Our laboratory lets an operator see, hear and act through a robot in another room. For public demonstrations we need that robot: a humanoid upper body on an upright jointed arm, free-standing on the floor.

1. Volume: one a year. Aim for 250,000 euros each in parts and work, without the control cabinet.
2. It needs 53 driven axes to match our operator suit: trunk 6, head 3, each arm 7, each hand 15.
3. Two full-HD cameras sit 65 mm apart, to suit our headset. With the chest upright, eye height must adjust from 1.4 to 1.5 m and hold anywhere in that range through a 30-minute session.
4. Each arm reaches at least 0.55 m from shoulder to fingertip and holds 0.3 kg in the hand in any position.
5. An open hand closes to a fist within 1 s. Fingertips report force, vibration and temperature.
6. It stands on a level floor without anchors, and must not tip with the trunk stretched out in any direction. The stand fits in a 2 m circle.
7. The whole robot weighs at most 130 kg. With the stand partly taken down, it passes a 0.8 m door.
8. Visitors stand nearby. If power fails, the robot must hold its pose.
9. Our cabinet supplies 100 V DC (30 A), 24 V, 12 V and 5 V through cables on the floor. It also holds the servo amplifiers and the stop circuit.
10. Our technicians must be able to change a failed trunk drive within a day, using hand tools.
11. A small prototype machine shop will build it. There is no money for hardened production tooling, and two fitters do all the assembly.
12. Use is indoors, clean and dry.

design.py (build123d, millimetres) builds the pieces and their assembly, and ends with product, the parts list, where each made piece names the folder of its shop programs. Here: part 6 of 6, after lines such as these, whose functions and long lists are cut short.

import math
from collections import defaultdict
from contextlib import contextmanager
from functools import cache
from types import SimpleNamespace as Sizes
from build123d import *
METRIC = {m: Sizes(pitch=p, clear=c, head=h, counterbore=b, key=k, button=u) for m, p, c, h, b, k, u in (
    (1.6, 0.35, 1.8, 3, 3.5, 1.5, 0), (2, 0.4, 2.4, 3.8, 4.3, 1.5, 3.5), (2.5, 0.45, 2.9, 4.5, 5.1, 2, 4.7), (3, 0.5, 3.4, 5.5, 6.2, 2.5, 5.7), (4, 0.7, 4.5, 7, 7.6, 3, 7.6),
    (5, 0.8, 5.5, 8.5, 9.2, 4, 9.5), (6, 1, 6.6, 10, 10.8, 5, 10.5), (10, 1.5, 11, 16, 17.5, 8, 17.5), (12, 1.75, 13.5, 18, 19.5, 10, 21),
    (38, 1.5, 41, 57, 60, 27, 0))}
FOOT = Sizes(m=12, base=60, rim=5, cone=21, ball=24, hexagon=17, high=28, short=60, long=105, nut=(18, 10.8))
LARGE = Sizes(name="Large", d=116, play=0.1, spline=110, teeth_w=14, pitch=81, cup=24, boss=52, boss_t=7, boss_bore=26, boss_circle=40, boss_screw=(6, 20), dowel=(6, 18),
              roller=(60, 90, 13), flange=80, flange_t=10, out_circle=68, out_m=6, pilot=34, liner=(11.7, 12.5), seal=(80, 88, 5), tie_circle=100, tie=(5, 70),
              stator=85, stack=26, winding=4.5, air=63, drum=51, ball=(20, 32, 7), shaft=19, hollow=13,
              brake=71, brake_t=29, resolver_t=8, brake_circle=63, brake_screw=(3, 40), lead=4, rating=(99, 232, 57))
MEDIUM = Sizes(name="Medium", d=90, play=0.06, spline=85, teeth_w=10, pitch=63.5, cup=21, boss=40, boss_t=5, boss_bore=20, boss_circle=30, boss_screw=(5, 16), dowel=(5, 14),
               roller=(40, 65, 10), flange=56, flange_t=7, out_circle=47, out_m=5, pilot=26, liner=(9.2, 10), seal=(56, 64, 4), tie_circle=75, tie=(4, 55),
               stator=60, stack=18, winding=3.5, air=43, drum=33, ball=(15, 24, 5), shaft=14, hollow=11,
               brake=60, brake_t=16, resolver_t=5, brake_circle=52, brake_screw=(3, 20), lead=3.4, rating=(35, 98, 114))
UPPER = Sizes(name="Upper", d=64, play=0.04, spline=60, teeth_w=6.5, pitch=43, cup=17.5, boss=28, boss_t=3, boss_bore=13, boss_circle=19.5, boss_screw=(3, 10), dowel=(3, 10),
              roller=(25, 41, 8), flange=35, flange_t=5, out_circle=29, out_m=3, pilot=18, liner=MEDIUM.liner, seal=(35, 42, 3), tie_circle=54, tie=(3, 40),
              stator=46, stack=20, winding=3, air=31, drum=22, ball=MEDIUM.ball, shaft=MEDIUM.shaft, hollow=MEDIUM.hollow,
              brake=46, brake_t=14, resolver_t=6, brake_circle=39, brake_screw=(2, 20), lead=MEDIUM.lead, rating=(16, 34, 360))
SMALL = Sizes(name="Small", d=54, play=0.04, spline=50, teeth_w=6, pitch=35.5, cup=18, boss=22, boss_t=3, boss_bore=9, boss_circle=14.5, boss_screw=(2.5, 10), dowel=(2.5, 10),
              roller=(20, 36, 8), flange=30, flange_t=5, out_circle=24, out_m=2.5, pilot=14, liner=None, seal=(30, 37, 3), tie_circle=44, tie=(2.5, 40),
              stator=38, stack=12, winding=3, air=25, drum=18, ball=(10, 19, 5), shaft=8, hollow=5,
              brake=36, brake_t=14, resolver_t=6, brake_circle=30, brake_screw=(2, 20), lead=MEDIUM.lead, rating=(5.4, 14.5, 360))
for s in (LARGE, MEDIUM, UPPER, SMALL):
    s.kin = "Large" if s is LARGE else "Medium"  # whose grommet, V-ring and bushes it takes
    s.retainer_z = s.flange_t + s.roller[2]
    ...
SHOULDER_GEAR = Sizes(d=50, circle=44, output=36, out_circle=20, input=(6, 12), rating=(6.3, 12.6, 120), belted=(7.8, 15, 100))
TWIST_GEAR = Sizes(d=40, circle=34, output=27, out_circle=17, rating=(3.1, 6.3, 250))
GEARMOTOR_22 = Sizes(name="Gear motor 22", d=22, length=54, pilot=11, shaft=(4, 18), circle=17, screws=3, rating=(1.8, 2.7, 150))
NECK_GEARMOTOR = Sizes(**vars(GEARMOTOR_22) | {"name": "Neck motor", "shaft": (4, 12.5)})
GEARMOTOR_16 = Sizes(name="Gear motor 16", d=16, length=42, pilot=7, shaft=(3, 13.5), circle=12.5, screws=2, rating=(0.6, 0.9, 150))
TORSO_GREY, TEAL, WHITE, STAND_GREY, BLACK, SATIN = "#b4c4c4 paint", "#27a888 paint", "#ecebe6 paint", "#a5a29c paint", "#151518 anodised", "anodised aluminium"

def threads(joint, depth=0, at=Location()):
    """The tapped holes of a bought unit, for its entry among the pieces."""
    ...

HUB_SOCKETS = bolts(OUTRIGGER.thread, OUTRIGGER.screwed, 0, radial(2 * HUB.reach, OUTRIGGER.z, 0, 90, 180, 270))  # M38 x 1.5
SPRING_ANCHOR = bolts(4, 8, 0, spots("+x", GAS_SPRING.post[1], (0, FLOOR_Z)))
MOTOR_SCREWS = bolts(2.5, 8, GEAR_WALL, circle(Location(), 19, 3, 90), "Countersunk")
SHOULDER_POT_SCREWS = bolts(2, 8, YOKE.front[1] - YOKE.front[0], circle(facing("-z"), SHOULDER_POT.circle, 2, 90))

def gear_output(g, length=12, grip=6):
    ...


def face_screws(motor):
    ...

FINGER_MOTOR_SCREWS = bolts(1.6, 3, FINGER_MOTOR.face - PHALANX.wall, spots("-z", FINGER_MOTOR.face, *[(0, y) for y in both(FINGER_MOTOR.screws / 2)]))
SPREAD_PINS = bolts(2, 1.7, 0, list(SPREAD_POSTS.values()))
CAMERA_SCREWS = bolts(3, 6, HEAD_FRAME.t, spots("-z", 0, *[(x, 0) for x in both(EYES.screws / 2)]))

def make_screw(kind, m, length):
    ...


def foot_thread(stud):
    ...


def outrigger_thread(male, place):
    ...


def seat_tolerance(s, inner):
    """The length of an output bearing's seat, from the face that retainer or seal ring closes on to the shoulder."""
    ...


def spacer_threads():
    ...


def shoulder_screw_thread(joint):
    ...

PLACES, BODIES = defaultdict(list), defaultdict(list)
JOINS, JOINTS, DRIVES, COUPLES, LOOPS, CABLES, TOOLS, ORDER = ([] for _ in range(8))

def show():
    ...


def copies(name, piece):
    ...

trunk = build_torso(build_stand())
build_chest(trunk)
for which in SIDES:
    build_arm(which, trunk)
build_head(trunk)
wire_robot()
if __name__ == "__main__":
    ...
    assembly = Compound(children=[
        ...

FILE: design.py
        *copies("Button screw M2.5x8", make_screw("Button", 2.5, 8)),  # Button screw M2.5x8
        *copies("Button screw M3x6", make_screw("Button", 3, 6)),  # Button screw M3x6
        *copies("Cap screw M1.6x3", make_screw("Cap", 1.6, 3)),  # Cap screw M1.6x3
        *copies("Cap screw M2x4", make_screw("Cap", 2, 4)),  # Cap screw M2x4
        *copies("Cap screw M2x5", make_screw("Cap", 2, 5)),  # Cap screw M2x5
        *copies("Cap screw M2x6", make_screw("Cap", 2, 6)),  # Cap screw M2x6
        *copies("Cap screw M2x8", make_screw("Cap", 2, 8)),  # Cap screw M2x8
        *copies("Cap screw M2x20", make_screw("Cap", 2, 20)),  # Cap screw M2x20
        *copies("Cap screw M2.5x6", make_screw("Cap", 2.5, 6)),  # Cap screw M2.5x6
        *copies("Cap screw M2.5x8", make_screw("Cap", 2.5, 8)),  # Cap screw M2.5x8
        *copies("Cap screw M2.5x10", make_screw("Cap", 2.5, 10)),  # Cap screw M2.5x10
        *copies("Cap screw M2.5x20", make_screw("Cap", 2.5, 20)),  # Cap screw M2.5x20
        *copies("Cap screw M2.5x25", make_screw("Cap", 2.5, 25)),  # Cap screw M2.5x25
        *copies("Cap screw M2.5x40", make_screw("Cap", 2.5, 40)),  # Cap screw M2.5x40
        *copies("Cap screw M3x6", make_screw("Cap", 3, 6)),  # Cap screw M3x6
        *copies("Cap screw M3x8", make_screw("Cap", 3, 8)),  # Cap screw M3x8
        *copies("Cap screw M3x10", make_screw("Cap", 3, 10)),  # Cap screw M3x10
        *copies("Cap screw M3x12", make_screw("Cap", 3, 12)),  # Cap screw M3x12
        *copies("Cap screw M3x16", make_screw("Cap", 3, 16)),  # Cap screw M3x16
        *copies("Cap screw M3x20", make_screw("Cap", 3, 20)),  # Cap screw M3x20
        *copies("Cap screw M3x30", make_screw("Cap", 3, 30)),  # Cap screw M3x30
        *copies("Cap screw M3x40", make_screw("Cap", 3, 40)),  # Cap screw M3x40
        *copies("Cap screw M4x8", make_screw("Cap", 4, 8)),  # Cap screw M4x8
        *copies("Cap screw M4x10", make_screw("Cap", 4, 10)),  # Cap screw M4x10
        *copies("Cap screw M4x12", make_screw("Cap", 4, 12)),  # Cap screw M4x12
        *copies("Cap screw M4x14", make_screw("Cap", 4, 14)),  # Cap screw M4x14
        *copies("Cap screw M4x16", make_screw("Cap", 4, 16)),  # Cap screw M4x16
        *copies("Cap screw M4x55", make_screw("Cap", 4, 55)),  # Cap screw M4x55
        *copies("Cap screw M5x12", make_screw("Cap", 5, 12)),  # Cap screw M5x12
        *copies("Cap screw M5x14", make_screw("Cap", 5, 14)),  # Cap screw M5x14
        *copies("Cap screw M5x16", make_screw("Cap", 5, 16)),  # Cap screw M5x16
        *copies("Cap screw M5x20", make_screw("Cap", 5, 20)),  # Cap screw M5x20
        *copies("Cap screw M5x55", make_screw("Cap", 5, 55)),  # Cap screw M5x55
        *copies("Cap screw M5x70", make_screw("Cap", 5, 70)),  # Cap screw M5x70
        *copies("Cap screw M6x20", make_screw("Cap", 6, 20)),  # Cap screw M6x20
        *copies("Cap screw M6x25", make_screw("Cap", 6, 25)),  # Cap screw M6x25
        *copies("Cap screw M10x40", make_screw("Cap", 10, 40)),  # Cap screw M10x40
        *copies("Countersunk screw M2x6", make_screw("Countersunk", 2, 6)),  # Countersunk screw M2x6
        *copies("Countersunk screw M2.5x8", make_screw("Countersunk", 2.5, 8)),  # Countersunk screw M2.5x8
        *copies("Hexagon screw M12x35", make_screw("Hexagon", 12, 35)),  # Hexagon screw M12x35
        *copies("Set screw M3x3", make_screw("Set", 3, 3)),  # Set screw M3x3
        *copies("Set screw M3x6", make_screw("Set", 3, 6)),  # Set screw M3x6
        *copies("Set screw M4x5", make_screw("Set", 4, 5)),  # Set screw M4x5
        *copies("Set screw M4x16", make_screw("Set", 4, 16)),  # Set screw M4x16
        *copies("Set screw M5x16", make_screw("Set", 5, 16)),  # Set screw M5x16
    ])

    product = {
        "name": "TELESAR V telexistence robot",
        "yearly": 1,
        "pieces": {
            "Stand plate": {"folder": "stand_plate", "material": "mild steel S235", "finish": STAND_GREY},
            "Stand hub": {"folder": "stand_hub", "material": "mild steel S235", "finish": STAND_GREY, "threads": [outrigger_thread(False, p) for p in HUB_SOCKETS.places]},
            "Outrigger": {"folder": "outrigger", "material": "mild steel S235", "finish": STAND_GREY, "threads": [outrigger_thread(True, Location())]},
            "Outrigger collar": {"folder": "outrigger_collar", "material": "mild steel S235", "finish": "chrome"},
            "Outrigger extension": {"folder": "outrigger_extension", "material": "mild steel S235", "finish": "chrome"},
            "Lock nut": {"bought": "ISO4032 M12"},
            "Tube stopper": {"bought": "rubber stopper for an 18 mm bore", "material": "rubber EPDM", "finish": "black rubber", "grams": 3},
            "Plate foot": {"bought": "levelling foot M12 x 60, base 60, 500 kg", "material": "steel", "finish": "black plastic", "grams": 92, "threads": foot_thread(FOOT.short)},
            "Outrigger foot": {"bought": "levelling foot M12 x 105, base 60, 500 kg", "material": "steel", "finish": "black plastic", "grams": 130, "threads": foot_thread(FOOT.long)},
            "Large output flange": {"folder": "large_output_flange", "material": "steel C45", "finish": "bright steel"},
            "Large bearing retainer": {"folder": "large_bearing_retainer", "material": "steel C45", "finish": "bright steel"},
            "Large seal ring": {"folder": "large_seal_ring", "material": "steel C45", "finish": "blackened steel"},
            "Large bearing housing": {"folder": "large_bearing_housing", "material": "aluminium 6061-T6", "finish": BLACK},
            "Large motor case": {"folder": "large_motor_case", "material": "aluminium 6061-T6", "finish": "aluminium"},
            "Large end shield": {"folder": "large_end_shield", "material": "aluminium 6061-T6", "finish": "aluminium"},
            "Large rotor shaft": {"folder": "large_rotor_shaft", "material": "steel C45", "finish": "bright steel"},
            "Large harness tube": {"folder": "large_harness_tube", "material": "stainless steel 304", "finish": "stainless steel"},
            "Large seal tube": {"folder": "large_seal_tube", "material": "stainless steel 304", "finish": "stainless steel"},
            "Large lead grommet": {"bought": "silicone sleeve grommet, bore 4, wall 0.6", "material": "silicone", "finish": "black rubber", "grams": 0.1},
            "Large circular spline": {"bought": "strain wave reducer, high-torque cup component set 32, 50 to 1, 99 N m, wide bore", "material": "cast iron", "finish": "grey steel", "grams": 445},
            "Large flexspline": {"bought": "strain wave reducer, high-torque cup component set 32, 50 to 1, 99 N m, wide bore", "material": "alloy steel", "finish": "bright steel", "grams": 178},
            "Large wave generator": {"bought": "strain wave reducer, high-torque cup component set 32, 50 to 1, 99 N m, wide bore", "material": "bearing steel", "finish": "bright steel", "grams": 267},
            "Large stator": {"bought": "frameless servo motor 85 x 26, 2.7 N m, 7.5 peak, 100 V", "material": "laminated steel and copper", "finish": "copper", "grams": 461},
            "Large magnet rotor": {"bought": "frameless servo motor 85 x 26, 2.7 N m, 7.5 peak, 100 V", "material": "steel", "finish": "nickel", "grams": 191},
            "Large brake body": {"bought": "thin spring-applied brake 6 N m, 24 V 12 W, 71 x 29", "material": "steel", "finish": "zinc steel", "grams": 570},
            "Large brake disc": {"bought": "thin spring-applied brake 6 N m, 24 V 12 W, 71 x 29", "material": "steel", "finish": "blackened steel", "grams": 30},
            "Large resolver stator": {"bought": "pancake resolver 71 mm, 7 V", "material": "laminated steel and copper", "finish": "copper", "grams": 110},
            "Large resolver rotor": {"bought": "pancake resolver 71 mm, 7 V", "material": "steel", "finish": "steel", "grams": 15},
            "Large lip seal": {"bought": "rotary shaft seal 80 x 88 x 5, nbr", "material": "rubber NBR", "finish": "black rubber", "grams": 8},
            "Large output bearing inner": {"bought": "crossed roller bearing 60 x 90 x 13", "material": "bearing steel", "finish": "bright steel", "grams": 100},
            "Large output bearing outer": {"bought": "crossed roller bearing 60 x 90 x 13", "material": "bearing steel", "finish": "bright steel", "grams": 200},
            "Large rotor bearing inner": {"bought": "sealed ball bearing 6804-2RS C3, 20 x 32 x 7", "material": "bearing steel", "finish": "bright steel", "grams": 5},
            "Large rotor bearing outer": {"bought": "sealed ball bearing 6804-2RS C3, 20 x 32 x 7", "material": "bearing steel", "finish": "bright steel", "grams": 13},
            "Large V-ring": {"bought": "V-ring seal for a 12.5 mm shaft, nbr", "material": "rubber NBR", "finish": "black rubber", "grams": 0.3},
            "Large tube bush": {"bought": "push-on edge bush for a 12.5 mm tube", "material": "rubber CR", "finish": "black rubber", "grams": 0.2},
            "Medium output flange": {"folder": "medium_output_flange", "material": "steel C45", "finish": "bright steel"},
            "Medium bearing retainer": {"folder": "medium_bearing_retainer", "material": "steel C45", "finish": "bright steel"},
            "Medium seal ring": {"folder": "medium_seal_ring", "material": "steel C45", "finish": "blackened steel"},
            "Medium bearing housing": {"folder": "medium_bearing_housing", "material": "aluminium 6061-T6", "finish": BLACK},
            "Medium motor case": {"folder": "medium_motor_case", "material": "aluminium 6061-T6", "finish": "aluminium"},
            "Medium end shield": {"folder": "medium_end_shield", "material": "aluminium 6061-T6", "finish": "aluminium"},
            "Medium rotor shaft": {"folder": "medium_rotor_shaft", "material": "steel C45", "finish": "bright steel"},
            "Medium harness tube": {"folder": "medium_harness_tube", "material": "stainless steel 304", "finish": "stainless steel"},
            "Medium seal tube": {"folder": "medium_seal_tube", "material": "stainless steel 304", "finish": "stainless steel"},
            "Medium lead grommet": {"bought": "silicone sleeve grommet, bore 3.4, wall 0.6", "material": "silicone", "finish": "black rubber", "grams": 0.1},
            "Medium circular spline": {"bought": "strain wave reducer, cup component set 25, 50 to 1, 39 N m, wide bore", "material": "cast iron", "finish": "grey steel", "grams": 190},
            "Medium flexspline": {"bought": "strain wave reducer, cup component set 25, 50 to 1, 39 N m, wide bore", "material": "alloy steel", "finish": "bright steel", "grams": 84},
            "Medium wave generator": {"bought": "strain wave reducer, cup component set 25, 50 to 1, 39 N m, wide bore", "material": "bearing steel", "finish": "bright steel", "grams": 146},
            "Medium stator": {"bought": "frameless servo motor 60 x 18, 0.95 N m, 2.8 peak, 100 V", "material": "laminated steel and copper", "finish": "copper", "grams": 200},
            "Medium magnet rotor": {"bought": "frameless servo motor 60 x 18, 0.95 N m, 2.8 peak, 100 V", "material": "steel", "finish": "nickel", "grams": 70},
            "Medium brake body": {"bought": "thin spring-applied brake 2 N m, 24 V 9 W, 60 x 16", "material": "steel", "finish": "zinc steel", "grams": 225},
            "Medium brake disc": {"bought": "thin spring-applied brake 2 N m, 24 V 9 W, 60 x 16", "material": "steel", "finish": "blackened steel", "grams": 15},
            "Medium resolver stator": {"bought": "pancake resolver 60 mm, 7 V", "material": "laminated steel and copper", "finish": "copper", "grams": 55},
            "Medium resolver rotor": {"bought": "pancake resolver 60 mm, 7 V", "material": "steel", "finish": "steel", "grams": 8.5},
            "Medium lip seal": {"bought": "rotary shaft seal 56 x 64 x 4, nbr", "material": "rubber NBR", "finish": "black rubber", "grams": 5},
            "Medium output bearing inner": {"bought": "crossed roller bearing 40 x 65 x 10", "material": "bearing steel", "finish": "bright steel", "grams": 50},
            "Medium output bearing outer": {"bought": "crossed roller bearing 40 x 65 x 10", "material": "bearing steel", "finish": "bright steel", "grams": 100},
            "Medium rotor bearing inner": {"bought": "sealed ball bearing 6802-2RS C3, 15 x 24 x 5", "material": "bearing steel", "finish": "bright steel", "grams": 2},
            "Medium rotor bearing outer": {"bought": "sealed ball bearing 6802-2RS C3, 15 x 24 x 5", "material": "bearing steel", "finish": "bright steel", "grams": 5},
            "Medium V-ring": {"bought": "V-ring seal for a 10 mm shaft, nbr", "material": "rubber NBR", "finish": "black rubber", "grams": 0.2},
            "Medium tube bush": {"bought": "push-on edge bush for a 10 mm tube", "material": "rubber CR", "finish": "black rubber", "grams": 0.2},
            "Upper output flange": {"folder": "upper_output_flange", "material": "steel C45", "finish": "bright steel"},
            "Upper bearing retainer": {"folder": "upper_bearing_retainer", "material": "steel C45", "finish": "bright steel"},
            "Upper seal ring": {"folder": "upper_seal_ring", "material": "steel C45", "finish": "blackened steel"},
            "Upper bearing housing": {"folder": "upper_bearing_housing", "material": "aluminium 6061-T6", "finish": BLACK},
            "Upper motor case": {"folder": "upper_motor_case", "material": "aluminium 6061-T6", "finish": "aluminium"},
            "Upper end shield": {"folder": "upper_end_shield", "material": "aluminium 6061-T6", "finish": "aluminium"},
            "Upper rotor shaft": {"folder": "upper_rotor_shaft", "material": "steel C45", "finish": "bright steel"},
            "Upper harness tube": {"folder": "upper_harness_tube", "material": "stainless steel 304", "finish": "stainless steel"},
            "Upper circular spline": {"bought": "strain wave reducer, cup component set 17, 50 to 1, 16 N m, wide bore", "material": "cast iron", "finish": "grey steel", "grams": 66},
            "Upper flexspline": {"bought": "strain wave reducer, cup component set 17, 50 to 1, 16 N m, wide bore", "material": "alloy steel", "finish": "bright steel", "grams": 29},
            "Upper wave generator": {"bought": "strain wave reducer, cup component set 17, 50 to 1, 16 N m, wide bore", "material": "bearing steel", "finish": "bright steel", "grams": 50},
            "Upper stator": {"bought": "frameless servo motor 46 x 20, 0.5 N m, 1.5 peak, 100 V", "material": "laminated steel and copper", "finish": "copper", "grams": 125},
            "Upper magnet rotor": {"bought": "frameless servo motor 46 x 20, 0.5 N m, 1.5 peak, 100 V", "material": "steel", "finish": "nickel", "grams": 46},
            "Upper brake body": {"bought": "thin spring-applied brake 0.6 N m, 24 V 6 W, 46 x 14", "material": "steel", "finish": "zinc steel", "grams": 112},
            "Upper brake disc": {"bought": "thin spring-applied brake 0.6 N m, 24 V 6 W, 46 x 14", "material": "steel", "finish": "blackened steel", "grams": 11},
            "Upper resolver stator": {"bought": "pancake resolver 46 mm, 7 V", "material": "laminated steel and copper", "finish": "copper", "grams": 35},
            "Upper resolver rotor": {"bought": "pancake resolver 46 mm, 7 V", "material": "steel", "finish": "steel", "grams": 8.5},
            "Upper lip seal": {"bought": "rotary shaft seal 35 x 42 x 3, nbr", "material": "rubber NBR", "finish": "black rubber", "grams": 2.4},
            "Upper output bearing inner": {"bought": "crossed roller bearing 25 x 41 x 8", "material": "bearing steel", "finish": "bright steel", "grams": 16},
            "Upper output bearing outer": {"bought": "crossed roller bearing 25 x 41 x 8", "material": "bearing steel", "finish": "bright steel", "grams": 34},
            "Support bearing inner": {"bought": "crossed roller bearing 60 x 76 x 8, sealed", "material": "bearing steel", "finish": "bright steel", "grams": 28},
            "Support bearing outer": {"bought": "crossed roller bearing 60 x 76 x 8, sealed", "material": "bearing steel", "finish": "bright steel", "grams": 62},
            "Chest gear housing": {"folder": "chest_gear_housing", "material": "aluminium 6061-T6", "finish": BLACK},
            "Chest seal ring": {"folder": "chest_seal_ring", "material": "steel C45", "finish": "blackened steel"},
            "Drive connector": {"bought": "Micro-Fit 3.0 keyed wire-to-wire connector, socket with plug, 12 poles, 250 V 5 A", "material": "PA6", "finish": "black plastic", "grams": 5},
            "Small output flange": {"folder": "small_output_flange", "material": "steel C45", "finish": "bright steel"},
            "Small bearing retainer": {"folder": "small_bearing_retainer", "material": "steel C45", "finish": "bright steel"},
            "Small seal ring": {"folder": "small_seal_ring", "material": "steel C45", "finish": "blackened steel"},
            "Small motor case": {"folder": "small_motor_case", "material": "aluminium 6061-T6", "finish": "aluminium"},
            "Small end shield": {"folder": "small_end_shield", "material": "aluminium 6061-T6", "finish": "aluminium"},
            "Small rotor shaft": {"folder": "small_rotor_shaft", "material": "steel C45", "finish": "bright steel"},
            "Small circular spline": {"bought": "strain wave reducer, cup component set 14, 50 to 1, 5.4 N m, wide bore", "material": "cast iron", "finish": "grey steel", "grams": 45},
            "Small flexspline": {"bought": "strain wave reducer, cup component set 14, 50 to 1, 5.4 N m, wide bore", "material": "alloy steel", "finish": "bright steel", "grams": 18},
            "Small wave generator": {"bought": "strain wave reducer, cup component set 14, 50 to 1, 5.4 N m, wide bore", "material": "bearing steel", "finish": "bright steel", "grams": 27},
            "Small stator": {"bought": "frameless servo motor 38 x 12, 0.18 N m, 0.58 peak, 100 V", "material": "laminated steel and copper", "finish": "copper", "grams": 55},
            "Small magnet rotor": {"bought": "frameless servo motor 38 x 12, 0.18 N m, 0.58 peak, 100 V", "material": "steel", "finish": "nickel", "grams": 16},
            "Small brake body": {"bought": "thin spring-applied brake 0.3 N m, 24 V 4 W, 36 x 14", "material": "steel", "finish": "zinc steel", "grams": 70},
            "Small brake disc": {"bought": "thin spring-applied brake 0.3 N m, 24 V 4 W, 36 x 14", "material": "steel", "finish": "blackened steel", "grams": 7},
            "Small resolver stator": {"bought": "pancake resolver 36 mm, 7 V", "material": "laminated steel and copper", "finish": "copper", "grams": 22},
            "Small resolver rotor": {"bought": "pancake resolver 36 mm, 7 V", "material": "steel", "finish": "steel", "grams": 6},
            "Small lip seal": {"bought": "rotary shaft seal 30 x 37 x 3, nbr", "material": "rubber NBR", "finish": "black rubber", "grams": 2},
            "Small output bearing inner": {"bought": "crossed roller bearing 20 x 36 x 8", "material": "bearing steel", "finish": "bright steel", "grams": 13},
            "Small output bearing outer": {"bought": "crossed roller bearing 20 x 36 x 8", "material": "bearing steel", "finish": "bright steel", "grams": 27},
            "Small rotor bearing inner": {"bought": "sealed ball bearing 6800-2RS C3, 10 x 19 x 5", "material": "bearing steel", "finish": "bright steel", "grams": 1.5},
            "Small rotor bearing outer": {"bought": "sealed ball bearing 6800-2RS C3, 10 x 19 x 5", "material": "bearing steel", "finish": "bright steel", "grams": 4},
            "Quill bearing inner": {"bought": "sealed ball bearing 688-2RS C3, 8 x 16 x 5", "material": "bearing steel", "finish": "bright steel", "grams": 1},
            "Quill bearing outer": {"bought": "sealed ball bearing 688-2RS C3, 8 x 16 x 5", "material": "bearing steel", "finish": "bright steel", "grams": 3},
            "Small painted housing": {"folder": "small_painted_housing", "material": "aluminium 6061-T6", "finish": TORSO_GREY},
            "Input cap": {"folder": "input_cap", "material": "aluminium 6061-T6", "finish": "aluminium"},
            "Input shaft": {"folder": "input_shaft", "material": "steel C45", "finish": "bright steel"},
            "Quill shaft": {"folder": "quill_shaft", "material": "steel C45", "finish": "bright steel"},
            "Pilot bearing inner": {"bought": "miniature ball bearing MR105ZZ, 5 x 10 x 4", "material": "bearing steel", "finish": "bright steel", "grams": 0.4},
            "Pilot bearing outer": {"bought": "miniature ball bearing MR105ZZ, 5 x 10 x 4", "material": "bearing steel", "finish": "bright steel", "grams": 0.9},
            "Chest pulley": {"bought": "timing pulley GT3, 36 teeth, D bore 14", "material": "aluminium", "finish": "aluminium", "grams": 11},
            "Flanged chest pulley": {"bought": "timing pulley GT3, 36 teeth, two flanges, D bore 14", "material": "aluminium", "finish": "aluminium", "grams": 13.5},
            "Motor washer": {"bought": "ISO7089 M3"},
            "Chest belt": {"bought": "timing belt GT3 495 x 6", "material": "rubber", "finish": "black rubber", "grams": 7},
            "Base": {"folder": "base", "material": "aluminium A356", "finish": TORSO_GREY},
            "Lower fork": {"folder": "lower_fork", "material": "aluminium A356", "finish": TORSO_GREY},
            "Middle fork": {"folder": "middle_fork", "material": "aluminium A356", "finish": TORSO_GREY},
            "Wrist fork": {"folder": "wrist_fork", "material": "aluminium A356", "finish": TORSO_GREY},
            "Wrist body": {"folder": "wrist_body", "material": "aluminium A356", "finish": TORSO_GREY},
            "Lower barrel": {"folder": "lower_barrel", "material": "aluminium A356", "finish": TORSO_GREY},
            "Middle barrel": {"folder": "middle_barrel", "material": "aluminium A356", "finish": TORSO_GREY},
            "Lower link": {"folder": "lower_link", "material": "aluminium A356", "finish": TORSO_GREY},
            "Upper link": {"folder": "upper_link", "material": "aluminium A356", "finish": TORSO_GREY},
            "Wrist cap": {"folder": "wrist_cap", "material": "aluminium 6061-T6", "finish": TORSO_GREY},
            "Lower drive cover": {"folder": "lower_drive_cover", "material": "PA12", "finish": TEAL},
            "Lower cable cover": {"folder": "lower_cable_cover", "material": "PA12", "finish": TEAL},
            "Middle cover": {"folder": "middle_cover", "material": "PA12", "finish": TEAL},
            "Wrist cover": {"folder": "wrist_cover", "material": "PA12", "finish": TEAL},
            "Lower drive plug": {"folder": "lower_drive_plug", "material": "steel C45", "finish": "blackened steel"},
            "Middle drive plug": {"folder": "middle_drive_plug", "material": "steel C45", "finish": "blackened steel"},
            "Lower trunnion": {"folder": "lower_trunnion", "material": "aluminium 6061-T6", "finish": "aluminium"},
            "Middle trunnion": {"folder": "middle_trunnion", "material": "aluminium 6061-T6", "finish": "aluminium"},
            "Wrist trunnion": {"folder": "wrist_trunnion", "material": "aluminium 6061-T6", "finish": "aluminium"},
            "Lower pivot bearing inner": {"bought": "thin section bearing 100 x 116 x 8, four-point", "material": "bearing steel", "finish": "bright steel", "grams": 39.0},
            "Lower pivot bearing outer": {"bought": "thin section bearing 100 x 116 x 8, four-point", "material": "bearing steel", "finish": "bright steel", "grams": 91.0},
            "Middle pivot bearing inner": {"bought": "thin section bearing 80 x 96 x 8, four-point", "material": "bearing steel", "finish": "bright steel", "grams": 31.5},
            "Middle pivot bearing outer": {"bought": "thin section bearing 80 x 96 x 8, four-point", "material": "bearing steel", "finish": "bright steel", "grams": 73.5},
            "Wrist pivot bearing inner": {"bought": "thin section ball bearing 6807, 35 x 47 x 7", "material": "bearing steel", "finish": "bright steel", "grams": 9},
            "Wrist pivot bearing outer": {"bought": "thin section ball bearing 6807, 35 x 47 x 7", "material": "bearing steel", "finish": "bright steel", "grams": 20},
            "Earth washer": {"bought": "toothed lock washer for M4, drawn flat", "material": "spring steel", "finish": "zinc steel", "grams": 0.1},
            "Earth lug": {"bought": "bare ring terminal 2.5 mm2, M4", "material": "copper, tinned", "finish": "tin", "grams": 1.2},
            "Connector plate": {"folder": "connector_plate", "material": "mild steel S235", "finish": TORSO_GREY},
            "Connector socket": {"bought": "heavy-duty connector 10B, 42 contacts, 250 V 10 A, with latched hood and gland", "material": "aluminium", "finish": "#77787a paint", "grams": 130},
            "Connector hood": {"bought": "heavy-duty connector 10B, 42 contacts, 250 V 10 A, with latched hood and gland", "material": "aluminium", "finish": "#77787a paint", "grams": 210},
            "Connector gland": {"bought": "heavy-duty connector 10B, 42 contacts, 250 V 10 A, with latched hood and gland", "material": "brass", "finish": "nickel", "grams": 60},
            "Chest collar": {"folder": "chest_collar", "material": "aluminium 6061-T6", "finish": SATIN},
            "Chest bridge": {"folder": "chest_bridge", "material": "aluminium 6061-T6", "finish": BLACK},
            "Bridge spacer": {"folder": "bridge_spacer", "material": "aluminium 6061-T6", "finish": BLACK},
            "Shoulder block": {"folder": "shoulder_block", "material": "aluminium 6061-T6", "finish": BLACK},
            "Chest floor": {"folder": "chest_floor", "material": "aluminium 6061-T6", "finish": SATIN},
            "Front panel": {"folder": "front_panel", "material": "aluminium 5052-H32", "finish": WHITE},
            "Rear panel": {"folder": "rear_panel", "material": "aluminium 5052-H32", "finish": WHITE},
            "Cable comb": {"folder": "cable_comb", "material": "PA12", "finish": "black plastic"},
            "Side panel": {"folder": "side_panel", "material": "aluminium 5052-H32", "finish": WHITE},
            "Driver board": {"folder": "driver_board", "material": "FR4", "finish": "green"},
            "Board spacer": {"bought": "hexagon standoff M3 x 14, male and female", "material": "brass", "finish": "nickel", "grams": 2.9, "threads": spacer_threads()},
            "Grommet": {"bought": "rubber grommet for a 19 mm hole, 19 x 15, 2 mm panel", "material": "rubber", "finish": "black rubber", "grams": 1.7, "flexible": True},
            "Board nut": {"bought": "ISO4032 M3"},
            "Neck plug": {"bought": "keyed socket block, 40 poles in two screened bays, 30 V 2 A, with plug", "material": "PA6", "finish": "black plastic", "grams": 14},
            "Swing gear case": {"bought": "strain wave reducer, miniature unit 14, 100 to 1, 7.8 N m, for motor mounting", "material": "steel", "finish": "blackened steel", "grams": 150},
            "Swing gear output": {"bought": "strain wave reducer, miniature unit 14, 100 to 1, 7.8 N m, for motor mounting", "material": "steel", "finish": "blackened steel", "grams": 115, "threads": threads(gear_output(SHOULDER_GEAR))},
            "Swing gear input": {"bought": "strain wave reducer, miniature unit 14, 100 to 1, 7.8 N m, for motor mounting", "material": "steel", "finish": "bright steel", "grams": 30},
            "Lift gear case": {"bought": "strain wave reducer, miniature unit 14, 100 to 1, 7.8 N m, with input shaft", "material": "steel", "finish": "blackened steel", "grams": 160},
            "Lift gear output": {"bought": "strain wave reducer, miniature unit 14, 100 to 1, 7.8 N m, with input shaft", "material": "steel", "finish": "blackened steel", "grams": 115, "threads": threads(gear_output(SHOULDER_GEAR))},
            "Lift gear input": {"bought": "strain wave reducer, miniature unit 14, 100 to 1, 7.8 N m, with input shaft", "material": "steel", "finish": "bright steel", "grams": 36},
            "Twist gear case": {"bought": "strain wave reducer, miniature unit 11, 100 to 1, 5 N m, for motor mounting", "material": "steel", "finish": "blackened steel", "grams": 80},
            "Twist gear output": {"bought": "strain wave reducer, miniature unit 11, 100 to 1, 5 N m, for motor mounting", "material": "steel", "finish": "blackened steel", "grams": 55, "threads": threads(gear_output(TWIST_GEAR))},
            "Twist gear input": {"bought": "strain wave reducer, miniature unit 11, 100 to 1, 5 N m, for motor mounting", "material": "steel", "finish": "bright steel", "grams": 15},
            "Flat motor can": {"bought": "flat DC motor 45 x 25 with encoder, 12 V 2 A, 0.09 N m, twice that at peak", "material": "steel", "finish": "blackened steel", "grams": 108, "threads": threads(MOTOR_SCREWS)},
            "Flat motor shaft": {"bought": "flat DC motor 45 x 25 with encoder, 12 V 2 A, 0.09 N m, twice that at peak", "material": "steel", "finish": "bright steel", "grams": 32},
            "Arm motor can": {"bought": "coreless DC motor 26 x 57 with encoder, 12 V 2 A, 0.045 N m, twice that at peak", "material": "steel", "finish": "blackened steel", "grams": 130, "threads": threads(MOTOR_SCREWS)},
            "Arm motor shaft": {"bought": "coreless DC motor 26 x 57 with encoder, 12 V 2 A, 0.045 N m, twice that at peak", "material": "steel", "finish": "bright steel", "grams": 26},
            "Gear motor 22 can": {"bought": "planetary gear motor 22 mm with encoder, 231 to 1, 12 V 1 A, 1.8 N m", "material": "steel", "finish": "steel", "grams": 92, "threads": threads(face_screws(GEARMOTOR_22))},
            "Gear motor 22 shaft": {"bought": "planetary gear motor 22 mm with encoder, 231 to 1, 12 V 1 A, 1.8 N m", "material": "steel", "finish": "bright steel", "grams": 18},
            "Neck motor can": {"bought": "planetary gear motor 22 mm with encoder, short shaft, 231 to 1, 12 V 1 A, 1.8 N m", "material": "steel", "finish": "steel", "grams": 92, "threads": threads(face_screws(NECK_GEARMOTOR))},
            "Neck motor shaft": {"bought": "planetary gear motor 22 mm with encoder, short shaft, 231 to 1, 12 V 1 A, 1.8 N m", "material": "steel", "finish": "bright steel", "grams": 17},
            "Gear motor 16 can": {"bought": "planetary gear motor 16 mm with encoder, 231 to 1, 12 V 0.4 A, 0.6 N m", "material": "steel", "finish": "steel", "grams": 39.5, "threads": threads(face_screws(GEARMOTOR_16))},
            "Gear motor 16 shaft": {"bought": "planetary gear motor 16 mm with encoder, 231 to 1, 12 V 0.4 A, 0.6 N m", "material": "steel", "finish": "bright steel", "grams": 7.5},
            "Shoulder potentiometer case": {"bought": "hollow-shaft servo potentiometer 28 mm, 10 k", "material": "PBT", "finish": "#24489a plastic", "grams": 12, "threads": threads(SHOULDER_POT_SCREWS)},
            "Shoulder potentiometer wiper": {"bought": "hollow-shaft servo potentiometer 28 mm, 10 k", "material": "brass", "finish": "brass", "grams": 2},
            "Elbow potentiometer case": {"bought": "hollow-shaft servo potentiometer 23 mm, 10 k", "material": "PBT", "finish": "#24489a plastic", "grams": 6},
            "Elbow potentiometer wiper": {"bought": "hollow-shaft servo potentiometer 23 mm, 10 k", "material": "brass", "finish": "brass", "grams": 2},
            "Shaft potentiometer case": {"bought": "flat hollow-shaft potentiometer 15 x 2, D bore 4, 10 k", "material": "PBT", "finish": "black plastic", "grams": 0.4},
            "Shaft potentiometer wiper": {"bought": "flat hollow-shaft potentiometer 15 x 2, D bore 4, 10 k", "material": "PBT", "finish": "black plastic", "grams": 0.1},
            "Flexion potentiometer case": {"bought": "flat hollow-shaft potentiometer 15 x 2, D bore 3, 10 k", "material": "PBT", "finish": "black plastic", "grams": 0.4},
            "Flexion potentiometer wiper": {"bought": "flat hollow-shaft potentiometer 15 x 2, D bore 3, 10 k", "material": "PBT", "finish": "black plastic", "grams": 0.1},
            "Swing potentiometer case": {"bought": "foil ring potentiometer 49 x 2 with wiper ring, bore 36, 10 k", "material": "PBT", "finish": "black plastic", "grams": 2},
            "Swing potentiometer wiper": {"bought": "foil ring potentiometer 49 x 2 with wiper ring, bore 36, 10 k", "material": "PBT", "finish": "black plastic", "grams": 0.5},
            "Twist potentiometer case": {"bought": "foil ring potentiometer 39 x 2 with wiper ring, bore 27, 10 k", "material": "PBT", "finish": "black plastic", "grams": 1.4},
            "Twist potentiometer wiper": {"bought": "foil ring potentiometer 39 x 2 with wiper ring, bore 27, 10 k", "material": "PBT", "finish": "black plastic", "grams": 0.3},
            "Elbow fork": {"folder": "elbow_fork", "material": "aluminium 6061-T6", "finish": BLACK},
            "Elbow pinion": {"bought": "bevel pinion, module 1, 15 teeth, case-hardened, with a ground journal 8 and D bore 4", "material": "case-hardening steel 16MnCr5", "finish": "blackened steel", "grams": 12},
            "Elbow bevel wheel": {"bought": "bevel gear, module 1, 30 teeth, case-hardened, D bore 6", "material": "case-hardening steel 16MnCr5", "finish": "blackened steel", "grams": 22},
            "Elbow shaft": {"bought": "hardened and ground D shaft 6 m6 x 48", "material": "bearing steel", "finish": "bright steel", "grams": 10.6},
            "Elbow bearing inner": {"bought": "BEARING 686"},
            "Elbow bearing outer": {"bought": "BEARING 686"},
            "Elbow pinion cartridge": {"folder": "elbow_pinion_cartridge", "material": "aluminium 6061-T6", "finish": BLACK},
            "Elbow pinion front bearing inner": {"bought": "BEARING 688"},
            "Elbow pinion front bearing outer": {"bought": "BEARING 688"},
            "Elbow pinion rear bearing inner": {"bought": "miniature ball bearing MR148ZZ, 8 x 14 x 4", "material": "bearing steel", "finish": "bright steel", "grams": 0.6},
            "Elbow pinion rear bearing outer": {"bought": "miniature ball bearing MR148ZZ, 8 x 14 x 4", "material": "bearing steel", "finish": "bright steel", "grams": 1.4},
            "Elbow wheel spacer": {"bought": "ground spacer ring 6.1 x 8 x 5.5", "material": "steel", "finish": "bright steel", "grams": 0.9},
            "Hand fork": {"folder": "hand_fork", "material": "aluminium 6061-T6", "finish": BLACK},
            "Hand pinion": {"bought": "bevel pinion, module 0.6, 15 teeth, case-hardened, with a ground journal 6 and D bore 3", "material": "case-hardening steel 16MnCr5", "finish": "blackened steel", "grams": 3.5},
            "Hand bevel wheel": {"bought": "bevel gear, module 0.6, 30 teeth, case-hardened, D bore 4", "material": "case-hardening steel 16MnCr5", "finish": "blackened steel", "grams": 7},
            "Hand shaft": {"bought": "hardened and ground D shaft 4 m6 x 30", "material": "bearing steel", "finish": "bright steel", "grams": 2.9},
            "Hand bearing inner": {"bought": "BEARING 684"},
            "Hand bearing outer": {"bought": "BEARING 684"},
            "Hand pinion cartridge": {"folder": "hand_pinion_cartridge", "material": "aluminium 6061-T6", "finish": BLACK},
            "Hand pinion front bearing inner": {"bought": "BEARING 686"},
            "Hand pinion front bearing outer": {"bought": "BEARING 686"},
            "Hand pinion rear bearing inner": {"bought": "miniature ball bearing MR106ZZ, 6 x 10 x 3", "material": "bearing steel", "finish": "bright steel", "grams": 0.2},
            "Hand pinion rear bearing outer": {"bought": "miniature ball bearing MR106ZZ, 6 x 10 x 3", "material": "bearing steel", "finish": "bright steel", "grams": 0.5},
            "Hand wheel spacer": {"bought": "ground spacer ring 4.1 x 5.5 x 1.5", "material": "steel", "finish": "bright steel", "grams": 0.1},
            "Shoulder bearing inner": {"bought": "BEARING 688"},
            "Shoulder bearing outer": {"bought": "BEARING 688"},
            "Thin bearing inner": {"bought": "thin section ball bearing 6704, 20 x 27 x 4", "material": "bearing steel", "finish": "bright steel", "grams": 1.8},
            "Thin bearing outer": {"bought": "thin section ball bearing 6704, 20 x 27 x 4", "material": "bearing steel", "finish": "bright steel", "grams": 4.2},
            "Gas spring tube": {"bought": "gas spring with eyes 4/12, stroke 80, length 221, 80 N", "material": "mild steel S235", "finish": "black paint", "grams": 38},
            "Gas spring rod": {"bought": "gas spring with eyes 4/12, stroke 80, length 221, 80 N", "material": "steel C35", "finish": "chrome", "grams": 10},
            "Gas spring eye": {"bought": "gas spring with eyes 4/12, stroke 80, length 221, 80 N", "material": "mild steel S235", "finish": "black paint", "grams": 4},
            "Crank pin": {"bought": "shoulder screw 5 x 6, M4", "material": "steel", "finish": "blackened steel", "grams": 3, "threads": shoulder_screw_thread(SPRING_ANCHOR)},
            "Anchor pin": {"bought": "shoulder screw 5 x 6, M4", "material": "steel", "finish": "blackened steel", "grams": 3, "threads": shoulder_screw_thread(SPRING_ANCHOR)},
            "Lift pulley": {"bought": "timing pulley GT2, 40 teeth, D bore 6", "material": "aluminium", "finish": "aluminium", "grams": 7},
            "Motor pulley": {"bought": "timing pulley GT2, 16 teeth, two flanges, D bore 4", "material": "aluminium", "finish": "aluminium", "grams": 1},
            "Lift belt": {"bought": "timing belt GT2 142 x 6", "material": "rubber", "finish": "black rubber", "grams": 1.2},
            "Shoulder crank": {"folder": "shoulder_crank", "material": "aluminium 6061-T6", "finish": BLACK},
            "Shoulder plate": {"folder": "shoulder_plate", "material": "aluminium 6061-T6", "finish": BLACK},
            "Arm root": {"folder": "arm_root", "material": "aluminium 6061-T6", "finish": BLACK},
            "Twist plug": {"folder": "twist_plug", "material": "aluminium 6061-T6", "finish": BLACK},
            "Elbow tube": {"folder": "elbow_tube", "material": "aluminium 6061-T6", "finish": BLACK},
            "Forearm root": {"folder": "forearm_root", "material": "aluminium 6061-T6", "finish": BLACK},
            "Roll housing": {"folder": "roll_housing", "material": "aluminium 6061-T6", "finish": BLACK},
            "Roll spindle": {"folder": "roll_spindle", "material": "aluminium 6061-T6", "finish": BLACK},
            "Wrist link": {"folder": "wrist_link", "material": "aluminium 6061-T6", "finish": BLACK},
            "Upper sleeve": {"folder": "upper_sleeve", "material": "aluminium 6061-T6", "finish": SATIN},
            "Forearm sleeve": {"folder": "forearm_sleeve", "material": "aluminium 6061-T6", "finish": SATIN},
            "Ring spacer": {"folder": "ring_spacer", "material": "aluminium 6061-T6", "finish": "aluminium"},
            "Left yoke": {"folder": "left_yoke", "material": "aluminium 6061-T6", "finish": BLACK},
            "Left belt guard": {"folder": "left_belt_guard", "material": "PA12", "finish": "black plastic"},
            "Right yoke": {"folder": "right_yoke", "material": "aluminium 6061-T6", "finish": BLACK},
            "Right belt guard": {"folder": "right_belt_guard", "material": "PA12", "finish": "black plastic"},
            "Left palm": {"folder": "left_palm", "material": "aluminium 7075-T6", "finish": BLACK},
            "Right palm": {"folder": "right_palm", "material": "aluminium 7075-T6", "finish": BLACK},
            "Palm lid": {"folder": "palm_lid", "material": "PA12", "finish": "#1b1b20 plastic"},
            "Palm ear": {"folder": "palm_ear", "material": "aluminium 6061-T6", "finish": BLACK},
            "Phalanx": {"folder": "phalanx", "material": "aluminium 7075-T6", "finish": BLACK},
            "Finger lid": {"folder": "finger_lid", "material": "PA12", "finish": "#1b1b20 plastic"},
            "Knuckle": {"folder": "knuckle", "material": "aluminium 7075-T6", "finish": BLACK},
            "Idle phalanx": {"folder": "idle_phalanx", "material": "aluminium 7075-T6", "finish": BLACK},
            "Fingertip": {"folder": "fingertip", "material": "aluminium 7075-T6", "finish": BLACK},
            "Wire pulley": {"folder": "wire_pulley", "material": "brass C360", "finish": "brass"},
            "Thumb root": {"folder": "thumb_root", "material": "aluminium 7075-T6", "finish": BLACK},
            "Thumb swivel": {"folder": "thumb_swivel", "material": "aluminium 7075-T6", "finish": BLACK},
            "Thenar frame": {"folder": "thenar_frame", "material": "aluminium 7075-T6", "finish": BLACK},
            "Thenar shell": {"folder": "thenar_shell", "material": "PA12", "finish": "#1b1b20 plastic"},
            "Thumb tip": {"folder": "thumb_tip", "material": "aluminium 7075-T6", "finish": BLACK},
            "Finger pad": {"folder": "finger_pad", "material": "silicone", "finish": "#15182a rubber"},
            "Knuckle guard": {"folder": "knuckle_guard", "material": "PA12", "finish": "grey plastic"},
            "Hand board": {"folder": "hand_board", "material": "FR4", "finish": "#14301e"},
            "Finger motor can": {"bought": "micro metal gear motor N20, 380 to 1, 12 V 0.2 A, 68 rpm, 0.09 N m, D shaft 3 cut to 5", "material": "steel", "finish": "zinc steel", "grams": 9, "threads": threads(FINGER_MOTOR_SCREWS, 2)},
            "Finger motor shaft": {"bought": "micro metal gear motor N20, 380 to 1, 12 V 0.2 A, 68 rpm, 0.09 N m, D shaft 3 cut to 5", "material": "steel", "finish": "bright steel", "grams": 0.5},
            "Finger pinion": {"bought": "bevel pinion, module 0.4, 15 teeth, case-hardened, D bore 3", "material": "case-hardening steel 16MnCr5", "finish": "blackened steel", "grams": 0.3},
            "Finger wheel": {"bought": "bevel gear, module 0.4, 30 teeth, case-hardened, D bore 4", "material": "case-hardening steel 16MnCr5", "finish": "blackened steel", "grams": 1.5},
            "Finger potentiometer case": {"bought": "flat hollow-shaft potentiometer 11 x 2, D bore 4, 10 k", "material": "PBT", "finish": "black plastic", "grams": 0.2},
            "Finger potentiometer wiper": {"bought": "flat hollow-shaft potentiometer 11 x 2, D bore 4, 10 k", "material": "PBT", "finish": "black plastic", "grams": 0.1},
            "Finger shaft": {"bought": "hardened and ground D shaft 4 h6 x 16", "material": "bearing steel", "finish": "bright steel", "grams": 1.5},
            "Pulley shaft": {"bought": "hardened and ground D shaft 4 h6 x 18", "material": "bearing steel", "finish": "bright steel", "grams": 1.6},
            "Finger spacer": {"bought": "ground spacer ring 4.1 x 7 x 4.3", "material": "steel", "finish": "blackened steel", "grams": 0.8},
            "Spread pin": {"bought": "miniature shoulder screw 3 x 1, M2", "material": "steel", "finish": "blackened steel", "grams": 0.3, "threads": shoulder_screw_thread(SPREAD_PINS)},
            "Finger pin": {"bought": "ISO2338 4x18"},
            "Touch sensor": {"bought": "tactile sensor 8 mm for force, vibration and temperature, 3.3 V", "material": "ceramic", "finish": "gold", "grams": 0.3},
            "Hand board spacer": {"bought": "spacer sleeve 2.7 x 5 x 3", "material": "aluminium", "finish": "aluminium", "grams": 0.1},
            "Neck plate": {"folder": "neck_plate", "material": "aluminium 6061-T6", "finish": SATIN},
            "Head plate": {"folder": "head_plate", "material": "aluminium 6061-T6", "finish": SATIN},
            "Drive ear": {"folder": "drive_ear", "material": "aluminium 6061-T6", "finish": SATIN},
            "Bearing ear": {"folder": "bearing_ear", "material": "aluminium 6061-T6", "finish": SATIN},
            "Neck gimbal": {"folder": "neck_gimbal", "material": "aluminium 6061-T6", "finish": SATIN},
            "Camera frame": {"folder": "camera_frame", "material": "aluminium 5052-H32", "finish": "aluminium"},
            "Face shell": {"folder": "face_shell", "material": "PA12", "finish": WHITE},
            "Skull shell": {"folder": "skull_shell", "material": "PA12", "finish": WHITE},
            "Neck bearing inner": {"bought": "thin section ball bearing 6705, 25 x 32 x 4", "material": "bearing steel", "finish": "bright steel", "grams": 2.1},
            "Neck bearing outer": {"bought": "thin section ball bearing 6705, 25 x 32 x 4", "material": "bearing steel", "finish": "bright steel", "grams": 4.9},
            "Camera": {"bought": "camera 1920 x 1080, 29 mm case, with wide C-mount lens, 5 V 2 W", "material": "aluminium", "finish": "black plastic", "grams": 85, "threads": threads(CAMERA_SCREWS)},
            "Microphone": {"bought": "electret microphone in a 23 mm wind shield, 5 V", "material": "ABS", "finish": "black plastic", "grams": 9},
            "Speaker": {"bought": "voice speaker in a closed self-adhesive case 28 x 8, 8 ohm, 1 W", "material": "ABS", "finish": "black plastic", "grams": 7},
            "Face screw": {"bought": "TAPPING 2.9x9.5"},
            "Floor plug": {"bought": "keyed round cable plug 30 mm, 52 power and signal poles, 250 V, 10 A on the power poles", "material": "aluminium", "finish": "black plastic", "grams": 95},
            "Dowel 2x8": {"bought": "ISO2338 2x8"},
            "Dowel 2.5x10": {"bought": "ISO2338 2.5x10"},
            "Dowel 3x10": {"bought": "ISO2338 3x10"},
            "Dowel 4x10": {"bought": "ISO2338 4x10"},
            "Dowel 5x14": {"bought": "ISO2338 5x14"},
            "Dowel 6x18": {"bought": "ISO2338 6x18"},
            "Diamond pin 2.5x10": {"bought": "straight diamond locating pin 2.5 m6 x 10, hardened", "material": "bearing steel", "finish": "bright steel", "grams": 0.3},
            "Diamond pin 3x10": {"bought": "straight diamond locating pin 3 m6 x 10, hardened", "material": "bearing steel", "finish": "bright steel", "grams": 0.5},
            "Diamond pin 5x14": {"bought": "straight diamond locating pin 5 m6 x 14, hardened", "material": "bearing steel", "finish": "bright steel", "grams": 1.8},
            "Diamond pin 6x18": {"bought": "straight diamond locating pin 6 m6 x 18, hardened", "material": "bearing steel", "finish": "bright steel", "grams": 3.4},
            "Button screw M2x2.5": {"bought": "button head socket screw M2 x 2.5", "finish": "blackened steel", "material": "steel", "grams": 0.1,
                                    "threads": [{"male": True, "d": 2, "pitch": METRIC[2].pitch, "from": [0, 0, 0], "to": [0, 0, -2.5]}]},
            "Button screw M2.5x5": {"bought": "ISO7380 M2.5x5", "finish": "blackened steel"},
            "Button screw M2.5x6": {"bought": "ISO7380 M2.5x6"},
            "Button screw M2.5x8": {"bought": "ISO7380 M2.5x8"},
            "Button screw M3x6": {"bought": "ISO7380 M3x6"},
            "Cap screw M1.6x3": {"bought": "ISO4762 M1.6x3", "finish": "blackened steel"},
            "Cap screw M2x4": {"bought": "ISO4762 M2x4", "finish": "blackened steel"},
            "Cap screw M2x5": {"bought": "ISO4762 M2x5", "finish": "blackened steel"},
            "Cap screw M2x6": {"bought": "ISO4762 M2x6", "finish": "blackened steel"},
            "Cap screw M2x8": {"bought": "ISO4762 M2x8", "finish": "blackened steel"},
            "Cap screw M2x20": {"bought": "ISO4762 M2x20", "finish": "blackened steel"},
            "Cap screw M2.5x6": {"bought": "ISO4762 M2.5x6", "finish": "blackened steel"},
            "Cap screw M2.5x8": {"bought": "ISO4762 M2.5x8", "finish": "blackened steel"},
            "Cap screw M2.5x10": {"bought": "ISO4762 M2.5x10", "finish": "blackened steel"},
            "Cap screw M2.5x20": {"bought": "ISO4762 M2.5x20", "finish": "blackened steel"},
            "Cap screw M2.5x25": {"bought": "ISO4762 M2.5x25", "finish": "blackened steel"},
            "Cap screw M2.5x40": {"bought": "ISO4762 M2.5x40", "finish": "blackened steel"},
            "Cap screw M3x6": {"bought": "ISO4762 M3x6", "finish": "blackened steel"},
            "Cap screw M3x8": {"bought": "ISO4762 M3x8", "finish": "blackened steel"},
            "Cap screw M3x10": {"bought": "ISO4762 M3x10", "finish": "blackened steel"},
            "Cap screw M3x12": {"bought": "ISO4762 M3x12", "finish": "blackened steel"},
            "Cap screw M3x16": {"bought": "ISO4762 M3x16", "finish": "blackened steel"},

            "Cap screw M3x20": {"bought": "ISO4762 M3x20", "finish": "blackened steel"},
            "Cap screw M3x30": {"bought": "ISO4762 M3x30", "finish": "blackened steel"},
            "Cap screw M3x40": {"bought": "ISO4762 M3x40", "finish": "blackened steel"},
            "Cap screw M4x8": {"bought": "ISO4762 M4x8", "finish": "blackened steel"},
            "Cap screw M4x10": {"bought": "ISO4762 M4x10", "finish": "blackened steel"},
            "Cap screw M4x12": {"bought": "ISO4762 M4x12", "finish": "blackened steel"},
            "Cap screw M4x14": {"bought": "ISO4762 M4x14", "finish": "blackened steel"},
            "Cap screw M4x16": {"bought": "ISO4762 M4x16", "finish": "blackened steel"},
            "Cap screw M4x55": {"bought": "ISO4762 M4x55", "finish": "blackened steel"},
            "Cap screw M5x12": {"bought": "ISO4762 M5x12", "finish": "blackened steel"},
            "Cap screw M5x14": {"bought": "ISO4762 M5x14", "finish": "blackened steel"},
            "Cap screw M5x16": {"bought": "ISO4762 M5x16", "finish": "blackened steel"},
            "Cap screw M5x20": {"bought": "ISO4762 M5x20", "finish": "blackened steel"},
            "Cap screw M5x55": {"bought": "ISO4762 M5x55", "finish": "blackened steel"},
            "Cap screw M5x70": {"bought": "ISO4762 M5x70", "finish": "blackened steel"},
            "Cap screw M6x20": {"bought": "ISO4762 M6x20", "finish": "blackened steel"},
            "Cap screw M6x25": {"bought": "ISO4762 M6x25", "finish": "blackened steel"},
            "Cap screw M10x40": {"bought": "ISO4762 M10x40", "finish": "blackened steel"},
            "Countersunk screw M2x6": {"bought": "ISO10642 M2x6"},
            "Countersunk screw M2.5x8": {"bought": "ISO10642 M2.5x8"},
            "Hexagon screw M12x35": {"bought": "ISO4017 M12x35"},
            "Set screw M3x3": {"bought": "ISO4026 M3x3"},
            "Set screw M3x6": {"bought": "ISO4026 M3x6"},
            "Set screw M4x5": {"bought": "ISO4026 M4x5"},
            "Set screw M4x16": {"bought": "ISO4026 M4x16"},
            "Set screw M5x16": {"bought": "ISO4026 M5x16"},
        },
        "tolerances": {
            **{f"{s.name} output flange": seat_tolerance(s, True) for s in (LARGE, MEDIUM, UPPER, SMALL)},
            **{f"{s.name} bearing housing": seat_tolerance(s, False) for s in (LARGE, MEDIUM, UPPER)},
            "Chest gear housing": seat_tolerance(UPPER, False),
            "Small painted housing": seat_tolerance(SMALL, False),
        },
        "bodies": BODIES,
        "joins": JOINS,  # glue on a round metal seat is retaining compound, which lets go when warmed
        "joints": JOINTS,
        "loops": LOOPS,
        "couples": COUPLES,
        "drives": DRIVES,  # the brakes hold 300, 100, 30 and 15 N m at the joint; arms, hands and neck have none, and sink when the power is off
        "tools": TOOLS,
        # Rails, all from the control cabinet, which holds their fuses and is left out:
        #   100 V DC, 28 A: seven servo amplifiers, through the two base connectors and the torso loom, to the motors of T1 to T7 (peak 5, 5, 3.6, 3.6, 4, 4, 2.3 A).
        #   24 V, 3 A: the amplifiers' brake outputs, in the same cables, to the seven brakes (58 W in all). 7 V AC: the seven resolvers, whose signals return to the amplifiers.
        #     Brakes and resolvers share their feed in each connector, which makes 28 and 35 contacts with the earth; that goes to a stud under the base's deck, and in each cable to its motor.
        #     The brakes keep the torso still without power, and the controller stores each resolver's count of turns.
        #   12 V, 50 A: a lead with a 10 A fuse to each of the six driver boards (9.7 A at peak). Each has eight H-bridges, reads all their currents, and makes 3.3 V for the sensors.
        #     A suppressor diode on each board takes what the motors feed back when an arm brakes or sinks.
        #     Three bridges drive arm or neck motors, with a limit that is set for each: up to 4.1 A for the first, which has MOSFETs of its own, and 2.2 A for the others. Each port also takes the motor's encoder and the joint's potentiometer.
        #     Outer board: A3, A6, A7. Middle board: A2, A4, A5. Inner board: A1, and on the right nod and tilt.
        #     Five bridges, limited to 0.33 A, drive finger motors through a hand cable of 20 cores. It brings back those motors' potentiometers and the fingertips' temperature
        #     through a multiplexer of its own on the hand board, and force and vibration on cores of their own. Each cable feeds its own sensors, and the three grounds stay apart on the hand board.
        #   5 V, 2 A: cameras, microphones and speaker, through the head's trunk and the neck plug. An RS-485 lead links each driver board to the computer.
        #     The neck plug takes 14 poles in one bay for nod and tilt, and 18 in the other: 6 for each camera, 2 for each microphone and 2 for the speaker.
        # The outside loom hangs free from the chest's combs to a coil on the floor, whose 1.2 m serve the whole range of T1, T3 or T5; the controller limits their summed twist to 360 degrees.
        # The two-channel stop button at the cabinet drops the contactors of the 100 V, 24 V and 12 V rails; the brakes then close by their springs.
        "cables": CABLES,
        "order": ORDER,
        "show": show(),
        "spec": {"grams": 112000},  # estimated: 38 kg torso arm, 9 kg upper body, 65 kg stand
    }
